We make amusement machines, about 300 a year of each type, and sell them through arcade dealers.
Dealers ask for an automatic cotton candy vending machine: the customer picks a pattern on a screen and watches it being made, while site staff take the payment.

1. It makes a 30 g serving on a paper stick, from four colours of sugar, within two minutes. One filling lasts for 100 mixed servings.
2. It takes the dealers' stock sticks, 300 mm long and 5.8 to 6.2 mm thick, and carries up to 0.1 kg on one.
3. Staff are always near and can spare ten seconds a serving. Nobody may reach hot or moving parts, and nothing may drop or swing in a power cut.
4. The making is seen from the front through at least 650 x 400 mm. Our stock screens are fitted: 18.5 inch video (VESA 100) and 10.1 inch touch (VESA 75).
5. Over everything that sticks out it stays within 1,000 mm wide, 600 mm deep and 1,950 mm high. It weighs at most 130 kg, and one person rolls it over a flat floor with a push of 200 N.
6. It runs from a 230 V socket and draws up to 1,900 W.
7. It works indoors at 10 to 35 °C and 30 to 80% humidity, with sugar in the air. Whatever spins sugar can be taken out for washing without opening the base.
8. It meets EN 60335-2-75, and the EU food contact rules wherever sugar passes.
9. Factory cost is at most 3,000 euros, and new tools at most 30,000 euros in all. We are a sheet-metal shop with a small machine shop. We have no large presses, and one electrician wires every machine.

# The design

**What the brief comes down to**

The hard cases are a 0.1 kg load at the far end of a 300 mm stick, a hot head spinning behind a door that staff open at every serving, and sugar that settles on everything.

**Getting a stick from the door to the head**

1. *Staff load the stick.* A magazine and delivery hatch would need two more mechanisms, and staff have ten seconds to spare. They open a glazed door on the left and push the stick into a parked chuck. This serves the cost aim.

2. *A folding arm in an upright plane.* Slides would leave long open guides in flying sugar. An arm folding in a level plane would swing its elbow and stick front to back, and so use up depth. An upright arm lets the body be 460 mm deep. Its links are 220 and 100 mm, with 140 mm from wrist to chuck tip and 262 mm of free stick: 722 mm in all. The head's axis is 575 mm from the shoulder, so the stick crosses it.

3. *Parking.* Folded, the arm holds the stick upright, with the chuck tip at 924 mm, just below the door opening at 935 mm. The elbow's underside is then at 664 mm, so the deck steps down from 745 to 620 mm on that side.

4. *Drives.* With everything stretched out level, estimated masses give the shoulder 1.4 kg x 0.18 m + 0.8 x 0.30 + 0.8 x 0.36 + 0.1 x 0.72 = 0.85 kg m, or 8.4 N m.

| Joint | Needs | Gearbox rated / peak | Brake holds |
|---|---|---|---|
| Shoulder | 8.4 N m | 10 / 18 | 12 |
| Elbow | 2.2 N m | 4 / 7 | 6.4 |
| Wrist | 0.7 N m | 1.3 / 1.8 | 3.2 |

   At 80% gearbox efficiency the shoulder motor gives 8.4 / 20 / 0.8 = 0.53 N m of its 1.2. The wrist and load hang 78 mm in front of the shoulder bearings: 0.9 kg x 9.81 x 0.078 m = 0.7 N m. Over 8 mm between bearing centres that is under 90 N each, and the arm's weight adds about 15 N, little for a 6001, whose static rating is about 2,300 N. The wall lies 48 mm beyond the axis, where the weights of arm and shoulder bring the 8.4 N m to about 11.4. Over 40 mm that puts about 140 N on each of two M6 screws, so a 3 mm doubler backs the sheet. Power-off brakes hold the arm in a power cut.

5. *Chuck.* Two floating jaws bored 6.4 mm are squeezed by O-rings, so 5.8 to 6.2 mm sticks go in by hand. The estimated slip force is 17 N, against 1 N of load.

**Heating and feeding a spinning head**

6. *Induction, not slip rings.* Slip rings would wear and foul under the sugar. A fixed 1,200 W coil heats a 430 steel ring 6 mm above it, bolted under the aluminium head. Heating 0.33 kg of aluminium and 0.11 kg of steel by 160 K takes 55 kJ, or about 45 s with no losses.

7. *Sugar from below.* Hoppers over the head would block the view and the stick. Four augers in the base meter the sugar, and a blower carries it up a fixed 8 mm pipe inside the hollow head shaft. The pipe takes the centre, so the motor stands beside it and drives a 1:1 belt at 3,500 rpm.

8. *Dose.* A turn moves 236 mm² x 5 mm = 1.2 cm³, about 1 g. At 60 rpm one auger feeds 30 g in 30 s.

9. *Outlets and washing.* The base has 22 outlets, 5 x 0.3 mm, closed by a lid with 24 bolts. Unequal dowels put the lid back as it was balanced. Lid, base and the coil's silicone boot lift out through the chamber.

10. *Dry air.* One mist nozzle aims at the outlets and a second wets the floss at the shaping blade. A humidity sensor reports to the controller.

**A cabinet without press tools**

11. *Sheet.* Most of the body is 1.5 mm DC01, cut by laser, folded, welded and powder coated. At 300 a year this needs no dedicated tools. In 2 mm sheet the machine would gain about 20 kg and pass 130 kg.

12. *Panes.* 4 mm acrylic weighs about 5 kg over 1.1 m²; glass would weigh 11 kg. The front pane is lowered through a slot in the ceiling.

13. *Screens* sit above the 770 x 500 mm window, which keeps the width for arm and head.

14. *Casters.* On an uneven floor two casters may carry 130 kg, 65 kg each, so I take 80 kg ones.

**Keeping hands out**

15. A spring latch holds the side door until the head stands and the arm is parked. A second one holds the left glazed door, which keeps the right one bolted, until the head has stopped and its thermometer reads under 45 °C. Coded switches on four doors, the stop button and the head's temperature limiter feed a safety relay, which cuts heater, head, arm and pumps. A stop also cuts the head's driver, so the head coasts; after a stop or a power cut the controller keeps both latches shut for longer than the measured coast.

16. The stop button sits on the front, under the touch screen. On the rear, 105 mm round the corner, a wall could put it out of reach.

**How it is made**

- Cabinet, doors and brackets: laser and folding. Apart from the round outer corners, folds share a 1.5 mm inside radius in the cabinet sheet.
- Arm links and plates: milled 6061, with each link's two bores in one set-up so the axes stay parallel.
- Head base and lid: turned, then drilled on the mill and anodised.
- Sugar blocks, augers and manifold: machined food-grade acetal.
- Three motor shells: moulded ABS with 1° draft. The small pivot caps and jaws are printed in nylon, which saves tools.
- Coil boot: pressed silicone. Drip tray: thermoformed.
- Bought: motors, gearboxes, brakes, drivers, supplies, screens, pumps, hoppers, tanks, locks and casters.

**Cables and hoses**

- Seven cables rise to the top bay in a 20 mm conduit. The blade's water tube has its own conduit in the opposite corner, away from the mains.
- Arm cables hang in free loops from the shoulder box. Those for wrist and stick spin leave a clamp on the elbow axis, so folding does not stretch them.
- Silicone hoses carry sugar and drain water.

**Assembly and service**

1. Weld and coat the cabinet; fit casters, panes and screens.
2. Build the electrical tray and sugar rack on the bench and slide them in from the rear. The electrician works at a bench, and each unit on the tray unscrews from its open side.
3. Assemble the head unit, with its belt fitted before the guard. Lower it onto four rubber mounts and screw the liner over it, then fit boot, head base and lid from the chamber.
4. Bolt in the shoulder, then the shoulder box, arm and rest post.
5. Lay cables and hoses; fit tanks, hoppers, doors, covers and roof.

Hoppers and tanks come out through the rear service door.

**Check against the brief**

1. Two minutes: to be tested; dosing takes 30 s of it. Sugar filling: met, 4 x 1.5 l x 0.85 kg/l / 30 g = 170 mixed servings against 100. One colour alone lasts only 42. Water: not shown; 4 l leaves 40 ml for each of 100 servings, and what both mist nozzles use has to be measured.
2. Sticks and 0.1 kg: met on drive torque; the grip is to be tested.
3. Power cut: met for the arm, since every brake exceeds its load. Ten seconds of staff time: to be tested. Guarding: missed. The head is still hot when staff open the side door, and lies 575 mm inside, within an arm's reach. A driven cover that stays where it is in a power cut must close the well over it before the side door's latch lets go; how warm the cover gets, and what it takes from the two minutes, have to be tested. The cover must come before the tests of point 8 and before release; the model that follows doesn't have it. How long the head coasts after a stop has to be measured too, before the wait of both latches is set. The stop button is in reach at the front, but the mains plug and the rear vents still keep the machine from standing tight against a wall.
4. View and screens: met, 770 x 500 mm against 650 x 400 mm, with brackets for VESA 100 and VESA 75.
5. Size: met, 883 x 523 x 1,754 mm with the caster pedals swung out, against 1,000 x 600 x 1,950 mm. That leaves the mains plug 108 mm behind the rear wall. Mass: about 115 kg by estimate, to be weighed. Push: to be tested; 3% rolling resistance gives 34 N.
6. Power: 1,220 W for the heater and 580 W / 0.88 for the supplies make about 1,880 W. That is tight against 1,900 W, and to be measured; if it goes over, the controller must turn the heater down while the head speeds up.
7. Climate: to be tested. Washing: met from the chamber, but slow, with 28 bolts and a wait until the head has cooled.
8. Standards: to be tested. For food contact, suppliers must also declare every material that sugar touches, the blade's paint included.
9. Cost and tools: not costed; the parts, the labour, and the tools for shells, boot and drip tray have to be priced before release. Hand-loaded sticks, laser-cut sheet and printed small parts serve them.

One more weak spot: some controller sockets share a size but not a pin-out, so their leads must be checked against the socket numbers before first power-up. Swapped latch leads would free the wrong door, so each latch is tried as well.

design.py (build123d, millimetres) builds the pieces and their assembly, and ends with product, the parts list, where each made piece names the folder of its shop programs. Its other words: bodies: what moves as one, the first standing still; joins: how the copies of a body hold; joints: a tree, each at 0 in the pose drawn; stops: copies that meet at the end of a range; couples: gears, screws, belts and cables; cables: drawn only; order: each copy with the way it comes from, and how far; show: about six seconds of the product at work; yearly: how many are made in a year; spec: the ratings, loads, sizes and flows of such a product; drives: what moves each axis; tools: tool points with their payload. Part 1 of 6:

FILE: design.py
"""Automatic cotton candy vending machine: welded cabinet, four-axis stick arm, induction-heated spinning head, four sugar dosers."""

import math
from collections import namedtuple
from contextlib import contextmanager

from build123d import *


X, Y, Z = Vector(1, 0, 0), Vector(0, 1, 0), Vector(0, 0, 1)
PITCH = {3: 0.5, 4: 0.7, 5: 0.8, 6: 1.0, 8: 1.25, 12: 1.75, 16: 1.5, 19: 1.0}
CLEAR = {3: 3.4, 4: 4.5, 5: 5.5, 6: 6.6, 8: 9.0, 12: 13.0}

# Holes of one size: their mouths, the way into the piece, and how they are cut (drill, flat, ream, bore, tap).
Holes = namedtuple("Holes", "at way d depth cut through", defaults=("drill", False))


def ring_of(r, count, start=0.0, centre=(0, 0)):
    """Points spaced evenly on a circle."""
    turns = [math.radians(start + 360 * k / count) for k in range(count)]
    return [(centre[0] + r * math.cos(a), centre[1] + r * math.sin(a)) for a in turns]


def corners(w, h, centre=(0, 0)):
    """The corners of a rectangle; its two ends if one side is 0."""
    return list(dict.fromkeys((centre[0] + i * w / 2, centre[1] + j * h / 2) for i in (-1, 1) for j in (-1, 1)))


def level(points, z):
    return [(x, y, z) for x, y in points]


def middle(span):
    return (span[0] + span[1]) / 2


def size(span):
    return span[1] - span[0]


def seat(at, z=Z, x=None):
    """The place at a point whose own Z points along z."""
    z = Vector(z)
    return Location(Plane(Vector(at), x_dir=x or (X if abs(z.X) < 0.1 else Y), z_dir=z))


# ---------------------------------------------------------------- cabinet
WIDTH, DEPTH, BOTTOM, TOP, CORNER = 870, 460, 100, 1750, 35
T = 1.5
XO, YO = WIDTH / 2, DEPTH / 2
XI, YI = XO - T, YO - T
FOLD = 18  # depth of doors and of the flanges round them
LIP, LIP_HALF = 12, 355  # door stops on the rear rails
FRONT_WINDOW, FRONT_WINDOW_Z, WINDOW_R = 770, (853, 1353), 35
SCREEN_Z = 1576
Screen = namedtuple("Screen", "x w h deep vesa bezel")  # the bezel lies behind the skin
VIDEO, TOUCH = Screen(128, 410, 232, 36, 100, 20), Screen(-262, 220, 128, 28, 75, 12)
MOTIF_Z, MOTIF_W, MOTIF_H, MOTIF_NOTCH, MOTIF_GAP, MOTIF_LINE = 393, 583, 235, 48, 66, 10
CANDY = [  # strokes of the candy outline, each a chain of three-point arcs
    [(-185, 464), (-163, 468), (-142, 460), (-126, 454), (-110, 454), (-99, 454), (-88, 452)],
    [(-70, 446), (-62, 425), (-66, 400), (-69, 378), (-79, 356)],
    [(-199, 450), (-203, 428), (-198, 405), (-196, 390), (-200, 372), (-203, 357), (-202, 343)],
    [(-190, 326), (-172, 320), (-150, 322), (-137, 321), (-124, 321), (-116, 323), (-111, 329)],
]
CANDY_LINE, CANDY_STICK, CANDY_STICK_W = 13, ((-108, 357), (-81, 326)), 18
LEFT_SEAM, RIGHT_SEAM, REAR_SEAM, POST_X = -140, -192, 188, 385
SIDE_GAP_Z, GLAZED_GAP_Z = (935, 1362), (835, 1350)
SERVICE_GAP_Z, TOP_GAP_Z = (160, 580), (1425, 1715)
RIGHT_WINDOW_Y, RIGHT_WINDOW_Z = (-180, 148), (872, 1320)
SILL_RAIL_Y, SILL_RAIL_Z, SILL_RAIL_W, SILL_RAIL_H = (-167, 186), 840, 36, 20  # it stiffens the wall under the right window
GRIP_Y, GRIP_Z, GRIP_W, GRIP_H, GRIP_DEEP = (-82, 138), 528, 80, 46, 30
VENT_Y, VENT_Z, VENT_PITCH, VENT_W, VENT_LENGTHS = -13, 160, 15, 5, (88, 108, 116, 108, 88)
SLOT_AT, SLOT_W, SLOT_H, SLOT_LEAN = (16, 1550), 106, 27, 12
BLANK_AT, BLANK_SIZE, BLANK_HOLES = (72, 145), (30, 42), (0, 30)
RATING_AT, RATING_SIZE = (135, 141), (70, 48)
FLOOR_T, FLANGE = 2, 20
FLOOR_Z = BOTTOM + FLOOR_T
CASTERS, CASTER_TURNS = corners(730, 370), (-8, -22, -16, -18)
CASTER_BAR = (60, 416, 5)
PLATFORM_Z, PLATFORM_X, SLOPE_X = 745, -15, -75
LOWER_DECK_Z, CEILING_Z = 620, 1385
WELL, WELL_D, WELL_HOLE, WELL_FLANGE = (190, 0), 250, 256, 310
WELL_SCREWS = ring_of(143, 6, 0)
CONDUIT_AT, CONDUIT_D, CONDUIT_WALL = (-402, 215), 20, 1.5
HOSE_CONDUIT_AT, HOSE_CONDUIT_D, HOSE_CONDUIT_WALL = (420, -207), 10, 1  # the blade's water rises here, far from the mains
PANE_SLOT, PANE_SLOT_Y = (814, 8), -210  # the front pane is lowered through the ceiling
LEDGE, LEDGE_SCREWS, ROOF_GAP = (280, 24), corners(2 * XI - 30, 220), 1  # the roof lifts off its two ledges, with play all round
EARTH_AT = (-305, 150)
STUD_D, STUD_L, STUD_BASE_D, STUD_BASE = 4, 12, 19, 1  # weld studs, which leave no mark outside
STAND_Z, LUG_T, WASHER_M4 = FLOOR_Z + STUD_BASE, 0.8, (4.3, 9, 0.8)
UNDER_DECK = 575  # the harness crosses at this height
ARM_CLAMP, HARNESS_SADDLE, CLAMP_FOOT = ((8.8, 4.4), 6), ((12, 38), 38), 2  # window and its height over the foot

# ---------------------------------------------------------------- doors and glazing
HINGE_GAP, DOOR_SINK, DOOR_TOP_GAP = 3.5, 1.6, 2
PIVOT_EDGE, PIVOT_DEEP, PIVOT_HOLE = 9, 10, 6.2  # concealed pivots
REAR_DOOR_W = POST_X - HINGE_GAP - 1.5
SIDE_DOOR_Y = (LEFT_SEAM + 2, REAR_SEAM - HINGE_GAP)
door_height = lambda gap: size(gap) - DOOR_SINK - DOOR_TOP_GAP
SIDE_DOOR, GLAZED_DOOR, SERVICE_DOOR = (size(SIDE_DOOR_Y), door_height(SIDE_GAP_Z)), (REAR_DOOR_W, door_height(GLAZED_GAP_Z)), (REAR_DOOR_W, door_height(SERVICE_GAP_Z))
STILE, DOOR_WINDOW_R, PANE_T, PANE_INSET, STUD_INSET = 26, 22, 4, 5, 16
LOCK_EDGE, PULL_EDGE, PULL_HOLE = 43, 86, 32
LOCK_D, LOCK_FLATS, LOCK_REACH, CAM_T, CAM_L, CAM_W, CAM_SQUARE = 19, 16, FOLD + 0.8, 3, 56, 20, 6  # 19 mm cam lock in a double-D hole
STRIP_W = 12
Strip = namedtuple("Strip", "length studs")
LONG_STRIP, SHORT_STRIP, WIDE_STRIP = Strip(340, (-150, 0, 150)), Strip(250, (-100, 100)), Strip(740, (-345, -115, 115, 345))
FRONT_PANE, RIGHT_PANE_Y = (808, size(FRONT_WINDOW_Z) + 50), (-199, 174)
RIGHT_PANE_Z = (RIGHT_WINDOW_Z[0] - 26, RIGHT_WINDOW_Z[1] + 26)
PANE_MARGIN, CORNER_MARGIN, CORNER_BASE_D = 13, 9, 11  # from a fixed window's edge to its studs; less, on a smaller base, beside the cabinet's round corners
GLAZING_TAPE, RIGHT_WINDOW_R = (3, 1.5), 12  # the panes squeeze the tape to the height of the studs' bases
BOLT_THROW, BOLT_BODY, BOLT_KEEP = 9, 70, 7.5
JAMB_FOOT = 15
LATCH_AT, LATCH_CASE, LATCH_STUDS = (-100, SIDE_GAP_Z[0] - 3), (28, 54, 30), corners(48, 0, (0, -27))  # under the sill of the side door
LATCH_BOLT, LATCH_LIFT, LATCH_THROW = 10, 18, 10  # the square bolt, its height over the latch's foot, and its stroke
STRIKE_W, STRIKE_DEEP, STRIKE_WELD = 30, 37, 12  # a tab of the side door's lower flange; on the left glazed door a plate, which overlaps that flange for its weld
GLAZED_LATCH_AT, GLAZED_LATCH_HOLE = (-60, GLAZED_GAP_Z[0] - 3), (10, 200)  # the left glazed door has the same latch, whose cable comes up through the deck
HINGE_PIN = [(0, -8.6), (2.55, -8.6), (2.95, -8.2), (2.95, -6.55), (2.5, -6.55), (2.5, -5.8), (2.95, -5.8), (2.95, 0), (4.3, 0), (4.3, 1.2), (4, 1.5), (0, 1.5)]
FINGER_PULL = [(13, -7), (15.5, -7), (15.9, -6.6), (15.9, 0), (20, 0), (20, 1.2), (19, 2.2), (14, 2.2), (13, 1.2)]
TOP_COVER = (2 * POST_X - 10, size(TOP_GAP_Z) + 44)
COVER_SCREWS = [(x, middle(TOP_GAP_Z) + s * (size(TOP_GAP_Z) / 2 + 14)) for x in (-340, 0, 340) for s in (-1, 1)]
ELECTRICS_COVER_X = (5 - POST_X, -1.5)
ELECTRICS_SCREWS = [(x, z) for x in (-340, -30) for z in (SERVICE_GAP_Z[0] - 10, SERVICE_GAP_Z[1] + 10)]
HATCH_AT, HATCH, GRILLE, GRILLE_T = (190, -95), (120, 120), (170, 134), 1  # vapour leaves through a filter mat, a duct and a fan under the roof
GRILLE_SCREWS = corners(GRILLE[0] - 20, 0, HATCH_AT)
DUCT_D, DUCT_T, DUCT_SEAL, DUCT_CABLE = 125, 0.5, (115, 135, 6), (14, 340)  # the hole for the fan's cable, and its height
DUCT_H = TOP - CEILING_Z - 2 * T - GRILLE_T - 4
FAN, FAN_HOLES, FAN_DEEP, TOP_FAN_X, FAN_X, FAN_Z = 80, 71.5, 25, 200, -426, 164
DIFFUSER, DIFFUSER_T, LIGHT_BOX_DEEP = (620, 300), 3, 32
DIFFUSER_STUDS = [(x, z) for x in (-280, 0, 280) for z in (-140, 140)]
BRACKET_FOOT = 26
INLET_AT, SWITCH_AT = (-250, 141), (-195, 141)  # on the bottom rail
STOP_AT = (TOUCH.x, 1440)  # on the front, under the touch screen

# ---------------------------------------------------------------- arm: it stands behind the front left post
SHOULDER, STICK_Y = (-385, 869), -14  # the stick and the blade lie in one plane
UPPER_L, FORE_L, CHUCK_TIP = 220, 100, 140
UPPER_ANGLE, FORE_ANGLE, STICK_ANGLE = -57, 88, 90
ELBOW = ring_of(UPPER_L, 1, UPPER_ANGLE, SHOULDER)[0]
WRIST = ring_of(FORE_L, 1, FORE_ANGLE, ELBOW)[0]
DOUBLER, DOUBLER_T, DOUBLER_HOLES = (150, 90), 3, (40, 40)  # it stiffens the sheet behind shoulder and blade
WALL_SCREWS = corners(*DOUBLER_HOLES, (110, SHOULDER[1]))
LINK_GAP, PILOT_H, BEARING_LIP = 1, 2, 2
Bearing = namedtuple("Bearing", "name bore outside width split")
B688, B608, B6001, B6003 = Bearing("688", 8, 16, 5, 10.6), Bearing("608", 8, 22, 7, 12.5), Bearing("6001", 12, 28, 8, 17.1), Bearing("6003", 17, 35, 10, 22.8)
Motor = namedtuple("Motor", "square length pilot holes screw shaft shaft_l")  # NEMA 17 and NEMA 23 faces
SHOULDER_MOTOR, HEAD_MOTOR = Motor(57, 54, 38.1, 47.14, 4, 6.35, 20), Motor(57, 95, 38.1, 47.14, 4, 8, 25)
ELBOW_MOTOR, WRIST_MOTOR, SPIN_MOTOR = Motor(42, 40, 22, 31, 3, 5, 20), Motor(42, 26, 22, 31, 3, 5, 20), Motor(42, 34, 22, 31, 3, 5, 20)
Pivot = namedtuple("Pivot", "bearing motor ratio gear_l pilot bolt_r bolt hub key key_l key_out end_screw washer brake")
SHOULDER_PIVOT = Pivot(B6001, SHOULDER_MOTOR, 20, 58, 38, 23.5, 5, 18, 4, 16, 1.8, 4, 18, 48)
ELBOW_PIVOT = Pivot(B608, ELBOW_MOTOR, 20, 52, 22, 15.5, 3, 14, 3, 12, 1.4, 3, 13, 39)
WRIST_PIVOT = Pivot(B688, WRIST_MOTOR, 10, 40, 22, 15.5, 3, 7.5, 3, 6, 1.4, 3, 13, 39)
BRAKE_L, BRAKE_HUB = 14, 10  # a spring-applied brake on the tail of each motor's shaft
carrier_t = lambda pivot: PILOT_H + 2 * pivot.bearing.width + BEARING_LIP
SHOULDER_T, UPPER_T, FORE_T, WRIST_T = carrier_t(SHOULDER_PIVOT), carrier_t(ELBOW_PIVOT), carrier_t(WRIST_PIVOT), 12
SPACER_L, WASHER_T, GEAR_FLANGE = BEARING_LIP + LINK_GAP, 2, 6
HOUSING_W, HOUSING_L = 43, 41
WRIST_Y = STICK_Y + HOUSING_W / 2 + WRIST_T  # back faces of the links
FORE_Y = WRIST_Y + LINK_GAP + FORE_T
UPPER_Y = FORE_Y + LINK_GAP + UPPER_T
SHOULDER_Y = UPPER_Y + LINK_GAP + SHOULDER_T
LINK_R, FORE_ROOT_R = 20, 17  # the links are plain bars, which wipe clean
FOOT_T, FOOT_END, SHOULDER_HALF = 12, 145, 36
REST_AT, REST_PAD = (ELBOW[0], UPPER_Y - UPPER_T / 2), (10, 3)  # the parked arm lies on this post, with or without power
REST_H = round(ELBOW[1] - LINK_R - REST_PAD[1] - LOWER_DECK_Z, 1)
ARM_REST = [(0, 0), (17, 0), (17, 8), (7, 24), (7, REST_H - 0.5), (6.5, REST_H), (0, REST_H)]
FOOT_X = -XI + DOUBLER_T
PLATE_X = (FOOT_X + FOOT_T - SHOULDER[0], 38)  # the shoulder plate about its axis
FOOT_SCREWS, BOX_SCREWS = (-29, 29), (-24, 24)
SENSOR_D, SENSOR_ANGLE, MAGNET = 4, 165, (4, 2)
Cap = namedtuple("Cap", "d screw_r recess")
SHOULDER_CAP, ELBOW_CAP, CAP_H = Cap(38, 13.8, 19), Cap(31, 11, 14), 7
SHELL_W, SHELL_NOSE, SHELL_NOSE_W, SHELL_WALL, SHELL_BASE_T, SHELL_BOSS, DRAFT = 52, 38, 28, 2, 1, 6, 1
REAR_HOLES, REAR_TAP = corners(19, 0), 7  # encoder holes in the back of a 42 mm motor's brake
BULLET_R, BULLET_END = 30, 77.5
HOUSING_SCREWS = (10, 31)  # from the motor's face
CHUCK_START, STICK_D, STICK_L = 76, 6, 300
SPINDLE = [(0, 21), (2.5, 21), (2.5, 4.3), (2.8, 4), (6.2, 4), (6.5, 4.3), (6.5, 22), (5.25, 23.25), (5.25, 29), (4, 29), (4, 63.5), (3.5, 64), (0, 64)]
CHUCK_R, CHUCK_FLOOR, CHUCK_RIM, STICK_SEAT = 14, 34, 60, 26
SEAT_R, SEAT_MOUTH, SEAT_LEAD = 3.25, 0.8, 30  # the chamfer catches a stick that the floating jaws let stray
CHUCK = [(4, 0.3), (4.3, 0), (7.6, 0), (8, 0.4), (8, 32), (13.5, 32), (CHUCK_R, 32.5), (CHUCK_R, CHUCK_RIM), (11.3, CHUCK_RIM), (11, CHUCK_RIM - 0.3),
         (11, CHUCK_FLOOR), (SEAT_R + SEAT_MOUTH, CHUCK_FLOOR), (SEAT_R, CHUCK_FLOOR - SEAT_MOUTH / math.tan(math.radians(SEAT_LEAD))), (SEAT_R, STICK_SEAT),
         (0, STICK_SEAT), (0, 23), (4, 23)]
CHUCK_NOSE = [(3.5, -7), (10.5, -7), (10.98, -6.5), (10.98, 0), (CHUCK_R, 0), (CHUCK_R, 3.4), (13.4, 4), (7.5, 4), (3.5, 0)]
JAW_L, JAW_R, JAW_GAP, JAW_PIN_R, JAW_PIN_L = 18.6, 9.2, 1.4, 6.2, 8
JAW_BORE, JAW_LEAD_L, JAW_LEAD = 6.4, 8, 10  # wider than a stick of 5.8 to 6.2, which then lies in the hollow and clear of the split edges
JAW_CLOSE = (JAW_BORE - STICK_D) / 2 + 0.04  # how far each jaw has closed on the stick
O_RING, JAW_GROOVES, JAW_GROOVE_R = (12, 3), (7, 11.3), 7  # stretched 14%, the two rings press with 22 N: the stick slips at 17 N or 0.05 N m
SPIN_SET_Z, CHUCK_SET_Z, NOSE_SET_Z = 14, 12, 56.5
BOX_REAR, BOX_GLAND = 204, (170, 805)

# ---------------------------------------------------------------- shaping blade
BLADE_TIP, BLADE_ANGLE, BLADE_L, BLADE_W, BLADE_T = (-76, 1295), 21, 225, 30, 6
BLADE_SPINE, BLADE_THIN, BLADE_NOSE_R = 8, 3.5, 14
BLADE_SCREWS, CLAMP_AT, CLAMP = [(190, -15), (210, -15)], 129, (30, 30, 14)
HANGER_W, HANGER_FOOT, HANGER_T = 60, 68, 4

# ---------------------------------------------------------------- head unit, under the deck
RAIL_Z, RAIL_W, RAIL_H, RAIL_T = 611, 30, 20, 2
MOUNTS, MOUNT_D, MOUNT_H = corners(120, 80), 20, 15
HEAD_PLATE_Z, HEAD_PLATE_T = RAIL_Z + MOUNT_H, 4
SEAT_Z = HEAD_PLATE_Z + HEAD_PLATE_T  # the unit's own z = 0
BELT_SPAN, PULLEY_D, PULLEY_Z, BELT_T, POST_L = 80, 32, (-24, -12), 2, 26
MOTOR_Z = -HEAD_PLATE_T - POST_L
MOTOR_SLIDE = (-3, 6)  # slid 6 toward the head, the motor lets the belt pass over the pulleys' flanges
GUARD_W, GUARD_Y, GUARD_T, GUARD_WINDOW = 80, (-119, 36), 1, ((-29.5, 29.5), (-112, -49))  # the window passes the motor, so that the guard goes on last
GUARD_Z = MOTOR_Z - GUARD_T
SEAT_H, SEAT_LIP, SEAT_BOLT_R = 46, 4, 24
BEARING_SEAT = [(17.5, 0.5), (18, 0), (29.5, 0), (30, 0.5), (30, SEAT_H - 0.5), (29.5, SEAT_H), (15, SEAT_H), (15, SEAT_H - SEAT_LIP), (17.5, SEAT_H - SEAT_LIP)]
RACE_GAP = SEAT_H - SEAT_LIP - 2 * B6003.width
FORMER_R, FORMER_HUB_R, FORMER_T, FORMER_H = 53, 32, 4, 15
FORMER = [(15, 0), (FORMER_R, 0), (FORMER_R, FORMER_T), (FORMER_HUB_R, FORMER_T), (FORMER_HUB_R, FORMER_H), (15, FORMER_H)]
FERRITE_T, COIL_T, COIL_D = 3, 8, (64.4, 94)
COIL_TAIL_R, COIL_TAIL_ANGLE, CUT_OUT_AT = 49.5, 120, ring_of(39.5, 1, 150)[0]
PYRO_R, PYRO_D, PYRO_ANGLES = 26, 8, (0, 90)  # thermometer and limiter look up at the anodised base from under it, where no floss or water goes
BOOT_T, BOOT_H, BOOT_SKIRT_R = 1.5, 33, 66  # the boot sheds all that falls on it outside the liner's collar
BOOT_R = FORMER_R - 0.7  # it is stretched over the former, and closes again under its rim
BOOT = [(30.5, BOOT_H), (BOOT_R, BOOT_H), (BOOT_R, BOOT_H - FORMER_H - 3), (BOOT_SKIRT_R, 10), (BOOT_SKIRT_R, 0)]
HEAD_Z, HEAD_R, BASE_H, BASE_FLOOR, CAVITY_R, LID_T, LID_RECESS = 68, 50, 22, 6, 40, 6, 2
RING_T, RING_D, RING_STEP = 3, (60, 98), 2  # a step under the base centres the heated ring
SHAFT_Z, SHAFT_BORE, PIPE_BUSH = (-26, 78), 9.5, (10, 7, 14, 1)  # a bush's seat, its length in the seat, and its flange
HEAD_SHAFT = [(PIPE_BUSH[0] / 2, SHAFT_Z[0]), (8, SHAFT_Z[0]), (8.5, SHAFT_Z[0] + 0.5), (8.5, 42), (11, 42), (11, 62), (22.5, 62), (22.5, HEAD_Z), (7.98, HEAD_Z),
              (7.98, SHAFT_Z[1] - 0.5), (7.5, SHAFT_Z[1]), (PIPE_BUSH[0] / 2, SHAFT_Z[1]), (PIPE_BUSH[0] / 2, SHAFT_Z[1] - PIPE_BUSH[1] - 1), (SHAFT_BORE / 2, SHAFT_Z[1] - PIPE_BUSH[1] - 1),
              (SHAFT_BORE / 2, SHAFT_Z[0] + PIPE_BUSH[1] + 1), (PIPE_BUSH[0] / 2, SHAFT_Z[0] + PIPE_BUSH[1] + 1)]
HEAD_BASE = [(8, 0.3), (8.3, 0), (RING_D[0] / 2 - 0.1, 0), (RING_D[0] / 2 - 0.1, RING_STEP), (HEAD_R - 0.5, RING_STEP), (HEAD_R, RING_STEP + 0.5), (HEAD_R, BASE_H), (CAVITY_R, BASE_H),
             (CAVITY_R, BASE_FLOOR), (8, BASE_FLOOR)]
HEAD_LID = [(0, LID_RECESS), (CAVITY_R, LID_RECESS), (CAVITY_R, 0), (HEAD_R, 0), (HEAD_R, LID_T - 0.5), (HEAD_R - 0.5, LID_T), (0, LID_T)]
LID_BOLT_R, LID_BOLT_COUNT = 45, 24
LID_BOLTS, HEAD_SCREWS, RING_SCREWS = ring_of(LID_BOLT_R, LID_BOLT_COUNT), ring_of(17, 4, 45), ring_of(44, 4, 45)
LID_GAPS = ring_of(LID_BOLT_R, LID_BOLT_COUNT, 180 / LID_BOLT_COUNT)  # between two bolts lies an outlet or a dowel
Dowel = namedtuple("Dowel", "d length deep")
LID_DOWELS = {0: Dowel(3, 12, 8), LID_BOLT_COUNT // 2: Dowel(4, 8, 5)}  # unequal, so that the lid goes back only as it was balanced
LID_VENTS, LID_VENT_D = ring_of(15, 6), 5  # the conveying air leaves here while the melt covers the outlets
DEFLECTOR_R, DEFLECTOR_HUB_R, DEFLECTOR_GAP = 22, 5, 3  # it throws the grains outward; only the air turns back over it to the vents
DEFLECTOR = [(0, -9.5), (1, -9.5), (6, -5), (DEFLECTOR_R, -5), (DEFLECTOR_R, -DEFLECTOR_GAP), (DEFLECTOR_HUB_R, -DEFLECTOR_GAP), (DEFLECTOR_HUB_R, 0), (0, 0)]
OUTLET_W, OUTLET_H = 5, 0.3
AIR_BLADE_R, AIR_BLADE_ANGLE = (40, 68), 35
PIPE_D, PIPE_WALL, PIPE_Z, BRIDGE_T = 8, 1, (-80, 80), 4
BRIDGE_POSTS, GLAND_THREAD, GLAND_L = corners(60, 52), 16, 6
COIL_LEADS_AT, SENSOR_LEADS_AT, PLATE_EARTH_AT = (-24, 47), (24, 47), (-48, 58)
LINER_Z, LINER_T, INNER_RING_D, INNER_RING_H, DRAIN_R, FLANGE_T = 645, 1, 188, 60, 110, 2
COLLAR_D, COLLAR_H, RING_NOTCHES = 120, 20, (6, 30, 12)  # through the notches at the inner ring's foot water runs out and the blades draw air
NOZZLE_R, NOZZLE_ANGLE, NOZZLE_H = 110, -30, 70  # the mist nozzle stands in the drained gutter, and aims at the outlets
NOZZLE_AT = ring_of(NOZZLE_R, 1, NOZZLE_ANGLE)[0]

# ---------------------------------------------------------------- sugar and water, in the base
RACK_X, RACK_Y, RACK_Z, RACK_T, RACK_FOOT = (-10, 424), (-60, 150), 335, 2, 24
RACK_STUDS = [(x, y) for x in (RACK_X[0] + 15, RACK_X[1] - 15) for y in (-40, 130)]
DOSER_XS, DOSER_Y = (56, 142, 228, 314), 105  # every hopper passes the open service door
DOSER_W, DOSER_YS, DOSER_H, AUGER_Z, OUTLET_Y = 48, (-50, 30), 50, 24, -35
DOSER_FEET, DOSER_PLATE_T, DOSER_PLATE_SCREWS, GEARMOTOR_SCREWS = [(-16, OUTLET_Y - 10), (16, OUTLET_Y + 10)], 3, corners(38, 38), ring_of(14, 4)
AUGER_D, AUGER_ROOT, AUGER_LEAD, AUGER_GROOVE, AUGER_FLIGHTS = 20, 10, 7, 5, (29, 69.6)
AUGER_HELIX, BLUNT_D = (22.3, 7), 8  # start and turns of the groove; both ends of the flight run out on one side, and are cut off blunt
AUGER_HUB, AUGER_RELIEF_R, AUGER_SEAL_Z, AUGER_SEAL_R = 21, 4.7, (15.7, 18.35), 8.55
AUGER = [(3, 4.3), (3.3, 4), (9.5, 4), (10, 4.5), (10, AUGER_SEAL_Z[0]), (AUGER_SEAL_R, AUGER_SEAL_Z[0]), (AUGER_SEAL_R, AUGER_SEAL_Z[1]), (10, AUGER_SEAL_Z[1]), (10, AUGER_HUB),
         (AUGER_RELIEF_R, AUGER_HUB), (AUGER_RELIEF_R, AUGER_FLIGHTS[0]), (10, AUGER_FLIGHTS[0]), (10, AUGER_FLIGHTS[1]), (3.95, AUGER_FLIGHTS[1]), (3.95, 74.5), (3.45, 75), (0, 75), (0, 15), (3, 15)]
AUGER_SET_Z, SHAFT_FLAT, GEARMOTOR_PILOT, GEARMOTOR_L = (7.5, 12.5), 2.5, 18, 62
MANIFOLD, CHANNEL = (346, 32, 24), (8, 16)
# The feed is airtight from the hoppers' lids to the sugar pipe: a hopper, full or empty, takes the line's pressure, and no air flows back through its auger.
GASKET_T, GASKET_GAP = 1, 0.85
AUGER_O_RING, DOSER_O_RING, HOPPER_O_RING, DOSER_SEAL_DEEP, HOPPER_SEAL_Z = (17, 2), (9, 2), (26, 2.5), 1.6, (-7, -3.8)  # of food-grade EPDM
TANK, TANK_XS, TANK_Y, DRIP_TRAY_X, DRIP_TRAY_Y = (136, 280, 112), (93, 237), 55, (18, 312), (-95, 205)
DRIP_TRAY_H, DRIP_TRAY_T, DRIP_SHEET_T, DIP_TUBES = 15, 1.6, 2, (-8, 8)  # the sheet thins in forming
HOPPER = (80, 160, 156)
TUBE_D, PORT_D, PORT_H = 6, 11, 12  # PE tube 6 x 4 in push-in ports

# ---------------------------------------------------------------- electrics
TRAY_X, TRAY_Y, TRAY_Z, TRAY_FOOT_X = (-410, -28), -150, (130, 490), (-300, -60)
TRAY_STUDS = [(x, TRAY_Y + 16) for x in (-280, -180, -80)]
Unit = namedtuple("Unit", "size holes screw")  # a bought box with tapped holes in its base, or with ears beside it
SUPPLY_24, SUPPLY_12, EAR_T = Unit((225, 124, 41), (237, 80), 4), Unit((99, 97, 30), (111, 0), 4), 2
STEP_DRIVER, HEAD_DRIVER, INDUCTION_DRIVER = Unit((34, 96, 76), (0, 108), 4), Unit((96, 60, 30), (108, 0), 4), Unit((200, 140, 80), (216, 100), 4)
COMPUTER, SPEAKER = Unit((150, 100, 30), (120, 70), 3), Unit((100, 70, 45), (80, 0), 3)
LAMP, HYGROMETER, STICK_SENSOR = Unit((500, 20, 10), (460, 0), 3), Unit((50, 26, 16), (30, 0), 3), Unit((40, 20, 12), (28, 0), 3)
BLOWER, WATER_PUMP, AIR_PUMP = Unit((76, 76, 44), (50, 50), 3), Unit((90, 42, 42), (60, 0), 4), Unit((70, 34, 34), (44, 0), 3)
ON_TRAY = {"24 V supply": (SUPPLY_24, [(-283, 200)]), "12 V supply": (SUPPLY_12, [(-346, 313)]), "Head driver": (HEAD_DRIVER, [(-222, 315)]),
           "Stepper driver": (STEP_DRIVER, [(-382 + 40 * k, 424) for k in range(4)])}
ON_RACK = {"Blower": (BLOWER, [(50, -10)]), "Water pump": (WATER_PUMP, [(260, -25), (155, -25)]), "Air pump": (AIR_PUMP, [(360, -25)])}
ON_CEILING = {"Display computer": (COMPUTER, [(-200, 80)]), "Speaker": (SPEAKER, [(300, 60)])}
UNDER_CEILING = {"Lamp": (LAMP, [(0, -170), (0, 170)]), "Hygrometer": (HYGROMETER, [(-330, -60)]), "Stick sensor": (STICK_SENSOR, [(round(WRIST[0]), STICK_Y)])}
BOX_LAMPS = [(0, -55), (0, 55)]
INDUCTION_AT = (-180, 60)
Board = namedtuple("Board", "w h at")
CONTROLLER, OUTPUT_BOARD, BOARD_T, BOARD_EDGE, STANDOFF_L = Board(160, 100, (-140, 430)), Board(124, 80, (-95, 320)), 2, 5, 10
board_holes = lambda board, centre=(0, 0): corners(board.w - 2 * BOARD_EDGE, board.h - 2 * BOARD_EDGE, centre)
DIN_AT, DIN_L, DIN_SCREWS = (-94, 200), 126, (-50, 50)


# ================================================================ features that many pieces share
def strip(path, t=T):
    """The section of a folded sheet: one face follows the path, and the metal lies to its left. A third number is a fold's inside radius."""
    points = [Vector(p[0], p[1]) for p in path]
    ways = [(b - a).normalized() for a, b in zip(points, points[1:])]
    sides = []
    for out in (0, t):
        edges, here = [], points[0] + Z.cross(ways[0]) * out
        for corner, given, u, v in zip(points[1:], path[1:], ways, ways[1:]):
            hand = math.copysign(1, u.cross(v).Z)
            r = (given[2] if len(given) > 2 else t) + t * (hand > 0)
            centre = corner - u * r * math.tan(math.radians(u.get_angle(v)) / 2) + Z.cross(u) * r * hand
            arc = [centre - Z.cross(w) * (r * hand - out) for w in (u, (u + v).normalized(), v)]
            edges += [Edge.make_line(here, arc[0]), Edge.make_three_point_arc(*arc)]
            here = arc[2]
        sides.append([*edges, Edge.make_line(here, points[-1] + Z.cross(ways[-1]) * out)])
    ends = [Edge.make_line(p, p + Z.cross(w) * t) for p, w in ((points[0], ways[0]), (points[-1], ways[-1]))]
    return Face(Wire([*sides[0], *sides[1], *ends]))


def outline(points):
    return Face(Wire.make_polygon(points))


def rounded_block(xs, ys, r):
    with BuildSketch() as shape:
        with Locations((middle(xs), middle(ys))):
            RectangleRounded(size(xs), size(ys), r)
    return shape.sketch


def sweep_along(face, plane, span, mode=Mode.ADD):
    """Extrudes a section that is drawn on a plane, from one distance off that plane to another."""
    extrude(plane.offset(span[0]) * face, size(span), dir=plane.z_dir, mode=mode)


def lathe(profile):
    """Revolves (radius, z) points about Z."""
    revolve(Plane.XZ * outline(profile), Axis.Z)


def block(xs, ys, zs, mode=Mode.ADD):
    with Locations((middle(xs), middle(ys), middle(zs))):
        Box(abs(size(xs)), abs(size(ys)), abs(size(zs)), mode=mode)


def rod(d, zs, at=((0, 0),), mode=Mode.ADD):
    with Locations(*level(at, middle(zs))):
        Cylinder(d / 2, abs(size(zs)), mode=mode)


def pierce(points, way, d, depth):
    """Round holes from each point along a way."""
    add([Solid.make_cylinder(d / 2, depth, Plane(Vector(p), z_dir=way)) for p in points], mode=Mode.SUBTRACT)


def drilled(*sets):
    """Cuts Holes. A blind thread has three pitches of tap drill under it, and a seat has a lead-in."""
    for h in sets:
        pierce(h.at, h.way, h.d, h.depth)
        if h.cut in ("bore", "ream") and h.d > 5:
            add([Solid.make_cone(h.d / 2 + 0.3, h.d / 2, 0.3, Plane(Vector(p), z_dir=h.way)) for p in h.at], mode=Mode.SUBTRACT)
        if h.cut == "tap" and not h.through:
            pierce(h.at, h.way, h.d - PITCH[h.d], h.depth + 3 * PITCH[h.d])


def lock_hole(x):
    with BuildSketch() as hole:
        with Locations((x, 0)):
            Circle(LOCK_D / 2 + 0.1)
            Rectangle(2 * LOCK_D, LOCK_FLATS + 0.2, mode=Mode.INTERSECT)
    return hole.sketch


def flange(a, b, height, t=T, relief=2):
    """Folds up the edge a-b of a plate that lies on z = 0, to the left of that edge; a relief frees each end."""
    a, b, back = Vector(a), Vector(b), 2 * t + 1
    plane = Plane(a, x_dir=Z.cross(b - a), z_dir=b - a)
    sweep_along(outline([(0, 0), (back, 0), (back, t), (0, t)]), plane, (-relief, (b - a).length + relief), Mode.SUBTRACT)
    sweep_along(strip([(0, height), (0, 0), (back, 0)], t), plane, (0, (b - a).length))


def pan(w, h, deep, t=T):
    """A plate on z = 0 with all four edges folded up."""
    x, y, notch = w / 2, h / 2, 2 * t + 1
    block((-x, x), (-y, y), (0, t))
    for a, b in (((notch - x, -y), (x - notch, -y)), ((x, notch - y), (x, y - notch)), ((x - notch, y), (notch - x, y)), ((-x, y - notch), (-x, notch - y))):
        flange(a, b, deep, t, notch)


def round_slots(d, at=(0, 0)):
    """Vent slots that fill a circle."""
    count = int(d // 10)
    with BuildSketch() as slots:
        for y in (10 * k - 5 * (count - 1) for k in range(count)):
            with Locations((at[0], at[1] + y)):
                SlotOverall(round(math.sqrt(d ** 2 - 4 * y ** 2)), VENT_W)
    return slots.sketch


def unit_holes(table):
    """(point, screw size) for every screw of the bought units in a table."""
    return [(p, unit.screw) for unit, spots in table.values() for spot in spots for p in corners(*unit.holes, spot)]


# ================================================================ cabinet
SIDE = Plane.YZ  # sketches on a side wall: (y, z)
FRONT = Plane.XZ  # sketches on the front or rear: (x, z)


def make_front_skin():
    with BuildPart() as skin:
        path = [(-XO, LEFT_SEAM), (-XO, -YO, CORNER - T), (XO, -YO, CORNER - T), (XO, RIGHT_SEAM)]
        sweep_along(strip(path), Plane.XY, (BOTTOM, TOP))
        with BuildSketch(FRONT.offset(YO)):
            with Locations((0, middle(FRONT_WINDOW_Z))):
                RectangleRounded(FRONT_WINDOW, size(FRONT_WINDOW_Z), WINDOW_R)
            for screen in (VIDEO, TOUCH):
                with Locations((screen.x, SCREEN_Z)):
                    RectangleRounded(screen.w, screen.h, 2)
            with Locations(STOP_AT):
                Circle(22.3 / 2)  # 22 mm stop button
            # The backlit ticket frame; bridges between the slots hold its middle.
            long_slot, short_slot = MOTIF_W / 2 - MOTIF_NOTCH - 5 - MOTIF_GAP / 2, MOTIF_H / 2 - MOTIF_NOTCH - 14
            with Locations(*corners(MOTIF_GAP + long_slot, MOTIF_H, (0, MOTIF_Z))):
                SlotCenterToCenter(long_slot, MOTIF_LINE)
            with Locations(*corners(MOTIF_W, short_slot + 18, (0, MOTIF_Z))):
                SlotCenterToCenter(short_slot, MOTIF_LINE, rotation=90)
            for corner, start in zip(corners(MOTIF_W, MOTIF_H, (0, MOTIF_Z)), (0, 270, 90, 180)):
                notch = [ring_of(MOTIF_NOTCH, 1, start + a, corner)[0] for a in (14, 45, 76)]
                SlotArc(Edge.make_three_point_arc(*notch), MOTIF_LINE)
            for stroke in CANDY:
                for k in range(0, len(stroke) - 2, 2):
                    SlotArc(Edge.make_three_point_arc(*stroke[k:k + 3]), CANDY_LINE)
            SlotCenterPoint((Vector(CANDY_STICK[0]) + Vector(CANDY_STICK[1])) / 2, CANDY_STICK[1], CANDY_STICK_W)
        extrude(amount=-T, mode=Mode.SUBTRACT)
    return skin.part


def make_rear_post():
    with BuildPart() as post:
        path = [(XO, REAR_SEAM), (XO, YO, CORNER - T), (POST_X, YO), (POST_X, YO - FOLD)]
        sweep_along(strip(path), Plane.XY, (-(TOP - BOTTOM) / 2, (TOP - BOTTOM) / 2))
    return post.part


def grips_and_vents():
    with BuildSketch() as openings:
        with Locations(*[(y, GRIP_Z) for y in GRIP_Y]):
            RectangleRounded(GRIP_W, GRIP_H, 1.5)
        for k, length in enumerate(VENT_LENGTHS):
            with Locations((VENT_Y, VENT_Z + (k - 2) * VENT_PITCH)):
                SlotOverall(length, VENT_W)
    return openings.sketch


SIDE_PIVOT = (-XO + PIVOT_DEEP, SIDE_DOOR_Y[1] - PIVOT_EDGE)


def make_left_lower_panel():
    with BuildPart() as panel:
        sill = SIDE_GAP_Z[0]
        sweep_along(strip([(-XO + FOLD, sill), (-XO, sill), (-XO, BOTTOM)]), FRONT, (-REAR_SEAM, -LEFT_SEAM))
        sweep_along(grips_and_vents(), SIDE, (-XO, -XI), Mode.SUBTRACT)
        pierce([(-XO, y, z) for y, z in WALL_SCREWS], X, CLEAR[6], T)
        pierce([(-XO, y, z) for y, z in corners(*BLANK_HOLES, BLANK_AT)], X, CLEAR[3], T)
        pierce([(-XO, *BLANK_AT)], X, 18, T)  # spare cable entry
        pierce([(*SIDE_PIVOT, sill)], -Z, PIVOT_HOLE, T)
    return panel.part


def make_left_upper_panel():
    with BuildPart() as panel:
        head = SIDE_GAP_Z[1]
        sweep_along(strip([(-XO, TOP), (-XO, head), (-XO + FOLD, head)]), FRONT, (-REAR_SEAM, -LEFT_SEAM))
        with BuildSketch(SIDE.offset(-XO)) as slot:
            with Locations(SLOT_AT):
                x, y, lean = SLOT_W / 2, SLOT_H / 2, SLOT_LEAN / 2
                Polygon((lean - x, -y), (lean + x, -y), (x - lean, y), (-x - lean, y), align=None)
            fillet(slot.vertices(), 1.5)
        extrude(amount=T, mode=Mode.SUBTRACT)
        pierce([(*SIDE_PIVOT, head)], Z, PIVOT_HOLE, T)
    return panel.part


def make_right_panel():
    with BuildPart() as panel:
        block((XI, XO), (RIGHT_SEAM, REAR_SEAM), (BOTTOM, TOP))
        with BuildSketch(SIDE.offset(XI)):
            with Locations((middle(RIGHT_WINDOW_Y), middle(RIGHT_WINDOW_Z))):
                RectangleRounded(size(RIGHT_WINDOW_Y), size(RIGHT_WINDOW_Z), RIGHT_WINDOW_R)
            add(grips_and_vents())
        extrude(amount=T, mode=Mode.SUBTRACT)
    return panel.part


def make_sill_rail():
    with BuildPart() as rail:
        x, low = XI - SILL_RAIL_W, SILL_RAIL_Z - SILL_RAIL_H
        sweep_along(strip([(XI, low), (XI, SILL_RAIL_Z), (x, SILL_RAIL_Z), (x, low)]), FRONT, (-SILL_RAIL_Y[1], -SILL_RAIL_Y[0]))
    return rail.part


REAR_PIVOT_X, BOLT_X = POST_X - HINGE_GAP - PIVOT_EDGE, 1.5 + PIVOT_EDGE
GLAZED_PIVOTS, SERVICE_PIVOTS = [-REAR_PIVOT_X, REAR_PIVOT_X], [REAR_PIVOT_X]


def rear_rail(zs, below, above, holes=((), ())):
    """A rail between the posts. An edge is "plain", "folded", or a "door" edge with its stop. holes: for the pivots in the lower and upper edge."""
    inner = YO - FOLD
    path = {"plain": [], "folded": [(inner, zs[0])], "door": [(inner, zs[0] - LIP), (inner, zs[0])]}[below] + [(YO, zs[0]), (YO, zs[1])]
    path += {"plain": [], "folded": [(inner, zs[1])], "door": [(inner, zs[1]), (inner, zs[1] + LIP)]}[above]
    sweep_along(strip(path), SIDE, (-POST_X, POST_X))
    for z, edge, xs in zip(zs, (below, above), holes):
        if edge == "door":
            for s in (-1, 1):
                block((s * LIP_HALF, s * POST_X), (inner - T, inner + T + 1), (z - LIP, z + LIP), Mode.SUBTRACT)
            pierce([(x, YO - PIVOT_DEEP, z - T) for x in xs], Z, PIVOT_HOLE, 2 * T)


INLET_SCREWS = corners(40, 0, INLET_AT)  # IEC 60320 C14 flange


def make_bottom_rail():
    with BuildPart() as rail:
        rear_rail((BOTTOM, SERVICE_GAP_Z[0]), "plain", "door", ((), SERVICE_PIVOTS))
        pierce([(x, YO, z) for x, z in ELECTRICS_SCREWS[::2]], -Y, 5.4, T)  # clinch nuts M4
        with BuildSketch(FRONT.offset(-YO)):
            with Locations(INLET_AT):
                RectangleRounded(27.5, 20, 2)  # IEC 60320 C14 cut-out
        extrude(amount=T, mode=Mode.SUBTRACT)
        pierce([(x, YO, z) for x, z in INLET_SCREWS], -Y, CLEAR[3], T)
        pierce([(SWITCH_AT[0], YO, SWITCH_AT[1])], -Y, 22.3, T)  # 22 mm mains switch
    return rail.part


def make_waist_rail():
    with BuildPart() as rail:
        rear_rail((SERVICE_GAP_Z[1], GLAZED_GAP_Z[0]), "door", "door", (SERVICE_PIVOTS, GLAZED_PIVOTS))
        pierce([(BOLT_X, YO - PIVOT_DEEP, GLAZED_GAP_Z[0])], -Z, BOLT_KEEP, T)
        x, y, z = GLAZED_LATCH_AT[0], YO - FOLD, GLAZED_GAP_Z[0]
        block((x - STRIKE_W / 2 - 3, x + STRIKE_W / 2 + 3), (y - T, y + T + 1), (z - LIP, z + LIP), Mode.SUBTRACT)  # the door's strike passes here
        pierce([(x, YO, z) for x, z in ELECTRICS_SCREWS[1::2]], -Y, 5.4, T)  # clinch nuts M4
    return rail.part


def make_header_rail():
    with BuildPart() as rail:
        rear_rail((GLAZED_GAP_Z[1], TOP_GAP_Z[0]), "door", "folded", (GLAZED_PIVOTS, ()))
        pierce([(x, YO, z) for x, z in COVER_SCREWS if z < TOP_GAP_Z[0]], -Y, 5.4, T)  # clinch nuts M4
    return rail.part


def make_top_rail():
    with BuildPart() as rail:
        rear_rail((TOP_GAP_Z[1], TOP), "folded", "plain")
        pierce([(x, YO, z) for x, z in COVER_SCREWS if z > TOP_GAP_Z[1]], -Y, 5.4, T)  # clinch nuts M4
    return rail.part


def plan(gap=0):
    """The cabinet's inside less a gap, with a notch for the flange of each rear post."""
    with BuildSketch() as inside:
        RectangleRounded(2 * (XI - gap), 2 * (YI - gap), CORNER - T - gap)
        with Locations(*corners(2 * POST_X + T + 1, 0, (0, YO))):
            Rectangle(2 * (T + gap), 2 * (FOLD + gap) + 0.5, mode=Mode.SUBTRACT)
    return inside.sketch


def shelf(t, height, sides=True, gap=0):
    """A plate that fills the cabinet, with a flange along each wall, or along front and rear only."""
    extrude(plan(gap), t)
    x, y, rear = POST_X - 15, YO - CORNER - 15, YI - gap
    for a, b in [((-x, -rear), (x, -rear)), ((x, rear), (-x, rear))] + [((XI, -y), (XI, y)), ((-XI, y), (-XI, -y))] * sides:
        flange(a, b, height, t)


def make_floor_pan():
    with BuildPart() as floor:
        shelf(FLOOR_T, FLANGE)
        pierce(level(CASTERS, 0), Z, CLEAR[12], FLOOR_T)
    return floor.part


blade_place = seat((BLADE_TIP[0], STICK_Y + BLADE_T / 2, BLADE_TIP[1]), -Y) * Rot(0, 0, BLADE_ANGLE)
BLADE_BOLTS = [(blade_place * Pos(p)).position for p in BLADE_SCREWS]
HANGER_X = middle([p.X for p in BLADE_BOLTS])
HANGER_AT = (HANGER_X, STICK_Y + BLADE_T / 2 + HANGER_FOOT - HANGER_W / 2)
HANGER_SCREWS = corners(*DOUBLER_HOLES, HANGER_AT)
CEILING_CABLES = [(-290, -170), (-290, 170), (-380, -60), (34, STICK_Y - 10)]  # lamps, hygrometer and blade hose


def make_ceiling():
    with BuildPart() as ceiling:
        shelf(T, FLANGE)
        for point, screw in unit_holes(ON_CEILING) + unit_holes(UNDER_CEILING):
            pierce([point], Z, CLEAR[screw], T)
        pierce(HANGER_SCREWS, Z, CLEAR[6], T)
        pierce([CONDUIT_AT], Z, CONDUIT_D + 0.4, T)
        pierce([HOSE_CONDUIT_AT], Z, HOSE_CONDUIT_D + 0.4, T)
        pierce(CEILING_CABLES, Z, 14, T)
        pierce(GRILLE_SCREWS, Z, 5.4, T)  # clinch nuts M4
        with BuildSketch():
            with Locations((0, PANE_SLOT_Y)):
                RectangleRounded(*PANE_SLOT, 1.5)
            with Locations(HATCH_AT):
                RectangleRounded(*HATCH, 10)
        extrude(amount=T, mode=Mode.SUBTRACT)
    return ceiling.part


def make_grille():
    with BuildPart() as grille:
        with BuildSketch():
            RectangleRounded(*GRILLE, 6)
            add(round_slots(DUCT_D - 10), mode=Mode.SUBTRACT)
            with Locations(*corners(GRILLE[0] - 20, 0)):
                Circle(CLEAR[4] / 2, mode=Mode.SUBTRACT)
        extrude(amount=GRILLE_T)
    return grille.part


def make_exhaust_duct():
    with BuildPart() as duct:
        lathe(tube_profile(DUCT_D, DUCT_D + 2 * DUCT_T, DUCT_H))
        pierce([(0, 0, DUCT_CABLE[1])], -Y, DUCT_CABLE[0], DUCT_D)
    return duct.part


def make_roof():
    """It lies upside down, so X is turned round."""
    with BuildPart() as roof:
        shelf(T, 15, sides=False, gap=ROOF_GAP)
        outlet = (-HATCH_AT[0], HATCH_AT[1])
        pierce(LEDGE_SCREWS + corners(FAN_HOLES, FAN_HOLES, outlet), Z, CLEAR[4], T)
        extrude(round_slots(FAN - 4, outlet), T, mode=Mode.SUBTRACT)
    return roof.part


def make_roof_ledge():
    with BuildPart() as ledge:
        length, leg = LEDGE
        sweep_along(strip([(XI, -leg), (XI, 0), (XI - leg, 0)]), FRONT, (-length / 2, length / 2))
        pierce(LEDGE_SCREWS[2:], -Z, 5.4, T)  # clinch nuts M4
    return ledge.part


BOX_X = SHOULDER[0] + PLATE_X[1]
DECK_CABLES = [(-385, 150), (-385, 180)]
BOX_FEET = [(BOX_X + 14, y) for y in (110, 180)]


def make_deck():
    with BuildPart() as deck:
        path = [(XI, PLATFORM_Z), (PLATFORM_X, PLATFORM_Z), (SLOPE_X, LOWER_DECK_Z), (-XI, LOWER_DECK_Z)]
        sweep_along(strip(path), FRONT, (-YI, YI))
        sweep_along(plan(), Plane.XY, (LOWER_DECK_Z - 10, PLATFORM_Z + 10), Mode.INTERSECT)
        pierce([(*WELL, PLATFORM_Z)], -Z, WELL_HOLE, T)
        pierce([(WELL[0] + x, WELL[1] + y, PLATFORM_Z) for x, y in WELL_SCREWS], -Z, 5.4, T)  # clinch nuts M4
        pierce(level(BOX_FEET, LOWER_DECK_Z), -Z, 5.4, T)
        pierce(level(DECK_CABLES, LOWER_DECK_Z), -Z, 20, T)
        pierce([(*REST_AT, LOWER_DECK_Z)], -Z, CLEAR[6], T)
        pierce([(*CONDUIT_AT, LOWER_DECK_Z)], -Z, CONDUIT_D + 0.4, T)
        pierce([(*HOSE_CONDUIT_AT, PLATFORM_Z)], -Z, HOSE_CONDUIT_D + 0.4, T)
        pierce([(*GLAZED_LATCH_HOLE, PLATFORM_Z)], -Z, 14, T)
    return deck.part


SLOPE = Vector(PLATFORM_X - SLOPE_X, 0, PLATFORM_Z - LOWER_DECK_Z)


def make_splash_plate():
    with BuildPart() as plate:
        with BuildSketch():
            RectangleRounded(2 * YI - 40, round(SLOPE.length) - 10, 3)
        extrude(amount=1)
    return plate.part


CONDUIT_L, HOSE_CONDUIT_L = CEILING_Z - LOWER_DECK_Z + 15, CEILING_Z - PLATFORM_Z + 15


def make_conduit():
    with BuildPart() as tube:
        rod(CONDUIT_D, (0, CONDUIT_L))
        rod(CONDUIT_D - 2 * CONDUIT_WALL, (0, CONDUIT_L), mode=Mode.SUBTRACT)
    return tube.part


def make_hose_conduit():
    with BuildPart() as tube:
        lathe(tube_profile(HOSE_CONDUIT_D - 2 * HOSE_CONDUIT_WALL, HOSE_CONDUIT_D, HOSE_CONDUIT_L))
    return tube.part


def make_caster_bar():
    with BuildPart() as bar:
        with BuildSketch():
            RectangleRounded(*CASTER_BAR[:2], 6)
            with Locations(*corners(0, 2 * CASTERS[-1][1])):
                Circle(CLEAR[12] / 2, mode=Mode.SUBTRACT)
        extrude(amount=CASTER_BAR[2])
    return bar.part


def make_grip_pocket():
    with BuildPart() as pocket:
        pan(GRIP_W + 2 * T, GRIP_H + 2 * T, GRIP_DEEP)
    return pocket.part


BAFFLE_DEEP = 12


def make_slot_baffle():
    with BuildPart() as baffle:
        pan(SLOT_W + SLOT_LEAN + 12, SLOT_H + 12, BAFFLE_DEEP)
    return baffle.part

def make_door_jamb():
    with BuildPart() as jamb:
        y = LEFT_SEAM - 1
        path = [(-XO + FOLD, y + 14), (-XO + FOLD, y), (-XI, y), (-XI, y - JAMB_FOOT)]
        sweep_along(strip(path), Plane.XY, (SIDE_GAP_Z[0] + 6, SIDE_GAP_Z[1] - 6))
    return jamb.part


def make_fan_bracket():
    with BuildPart() as bracket:
        half = FAN / 2 + 4
        sweep_along(strip([(FAN_X + 26, FLOOR_Z + T), (FAN_X, FLOOR_Z + T), (FAN_X, FAN_Z + half)]), FRONT, (-VENT_Y - half, half - VENT_Y))
        pierce([(FAN_X, VENT_Y, FAN_Z)], -X, FAN - 4, T)
        pierce([(FAN_X, y, z) for y, z in corners(FAN_HOLES, FAN_HOLES, (VENT_Y, FAN_Z))], -X, 5.4, T)  # clinch nuts M4
    return bracket.part


def make_doubler():
    with BuildPart() as doubler:
        with BuildSketch():
            RectangleRounded(*DOUBLER, 6)
            with Locations(*corners(*DOUBLER_HOLES)):
                Circle(CLEAR[6] / 2, mode=Mode.SUBTRACT)
        extrude(amount=DOUBLER_T)
    return doubler.part


def make_head_rail():
    with BuildPart() as rail:
        x = RAIL_W / 2
        sweep_along(strip([(x, -RAIL_H), (x, 0), (-x, 0), (-x, -RAIL_H)], RAIL_T), FRONT, (-YI, YI))
        pierce(corners(0, 2 * MOUNTS[-1][1]), -Z, CLEAR[6], RAIL_T)
    return rail.part


def make_blanking_plate():
    with BuildPart() as plate:
        with BuildSketch():
            RectangleRounded(*BLANK_SIZE, 3)
            with Locations(*corners(*BLANK_HOLES)):
                Circle(CLEAR[3] / 2, mode=Mode.SUBTRACT)
        extrude(amount=T)
    return plate.part


def make_rating_plate():
    with BuildPart() as plate:
        with BuildSketch():
            RectangleRounded(*RATING_SIZE, 3)
        extrude(amount=0.5)
    return plate.part


def make_top_cover():
    with BuildPart() as cover:
        with BuildSketch():
            RectangleRounded(*TOP_COVER, 6)
            with Locations(*[(x, z - middle(TOP_GAP_Z)) for x, z in COVER_SCREWS], *corners(FAN_HOLES, FAN_HOLES, (TOP_FAN_X, 0))):
                Circle(CLEAR[4] / 2, mode=Mode.SUBTRACT)
            with Locations(*corners(2 * TOP_FAN_X, 0)):
                with GridLocations(0, 10, 1, 6):
                    SlotOverall(60, VENT_W, mode=Mode.SUBTRACT)
        extrude(amount=T)
    return cover.part


# ================================================================ doors: the outer face lies on z = 0, the hinge side is -x
def door(w, h):
    pan(w, h, FOLD)
    pierce([(x, -h / 2, PIVOT_DEEP) for x, _ in corners(w - 2 * PIVOT_EDGE, 0)], Y, PIVOT_HOLE, h)


def glazed_door(w, h):
    door(w, h)
    with BuildSketch() as window:
        RectangleRounded(w - 2 * STILE, h - 2 * STILE, DOOR_WINDOW_R)
    extrude(window.sketch, T, mode=Mode.SUBTRACT)


def make_side_door():
    with BuildPart() as frame:
        glazed_door(*SIDE_DOOR)
        x, edge, near = middle(SIDE_DOOR_Y) - LATCH_AT[0], (SIDE_DOOR[1] / 2 - T, SIDE_DOOR[1] / 2), T + STUD_BASE + LATCH_LIFT
        block((x - STRIKE_W / 2, x + STRIKE_W / 2), edge, (FOLD, STRIKE_DEEP))  # the latch's bolt stands in the window of this tab
        block((x - LATCH_BOLT / 2 - 2, x + LATCH_BOLT / 2 + 2), edge, (near - 0.5, near + LATCH_BOLT + 0.5), Mode.SUBTRACT)
    return frame.part


def make_door_strike():
    """Y runs inward from the door's outer face; the latch's bolt stands in the window."""
    near = T + STUD_BASE + LATCH_LIFT
    with BuildPart() as plate:
        block((-STRIKE_W / 2, STRIKE_W / 2), (FOLD - STRIKE_WELD, STRIKE_DEEP), (0, T))
        block((-LATCH_BOLT / 2 - 2, LATCH_BOLT / 2 + 2), (near - 0.5, near + LATCH_BOLT + 0.5), (0, T), Mode.SUBTRACT)
    return plate.part


def make_glazed_door():
    with BuildPart() as frame:
        glazed_door(*GLAZED_DOOR)
    return frame.part


def louvres(x):
    with BuildSketch() as openings:
        with Locations((x, 0)):
            with GridLocations(130, 14, 2, 6):
                SlotOverall(100, VENT_W)
    extrude(openings.sketch, T, mode=Mode.SUBTRACT)


def make_service_door():
    with BuildPart() as leaf:
        door(*SERVICE_DOOR)
        louvres(0)
        extrude(lock_hole(SERVICE_DOOR[0] / 2 - LOCK_EDGE), T, dir=Z, mode=Mode.SUBTRACT)
    return leaf.part


def make_electrics_cover():
    with BuildPart() as cover:
        centre, half, edge = middle(SERVICE_GAP_Z), size(SERVICE_GAP_Z) / 2, ELECTRICS_COVER_X[1]
        extrude(rounded_block(ELECTRICS_COVER_X, (-half - 18, half + 18), 3), T)
        flange((edge, 6 - half), (edge, half - 6), FOLD + T)  # the service door's cam locks behind it
        louvres(middle(ELECTRICS_COVER_X))
        pierce([(x, z - centre) for x, z in ELECTRICS_SCREWS], Z, CLEAR[4], T)
        extrude(rounded_block((INLET_AT[0] - 28, SWITCH_AT[0] + 18), (-half - 30, INLET_AT[1] + 16 - centre), 3), T, mode=Mode.SUBTRACT)
    return cover.part


def door_strips(w, h):
    """(strip, x, y, angle) of the four strips that hold a door's pane."""
    return [(LONG_STRIP, x, y, 90) for x, y in corners(w - 2 * STUD_INSET, 0)] + [(SHORT_STRIP, x, y, 0) for x, y in corners(0, h - 2 * STUD_INSET)]
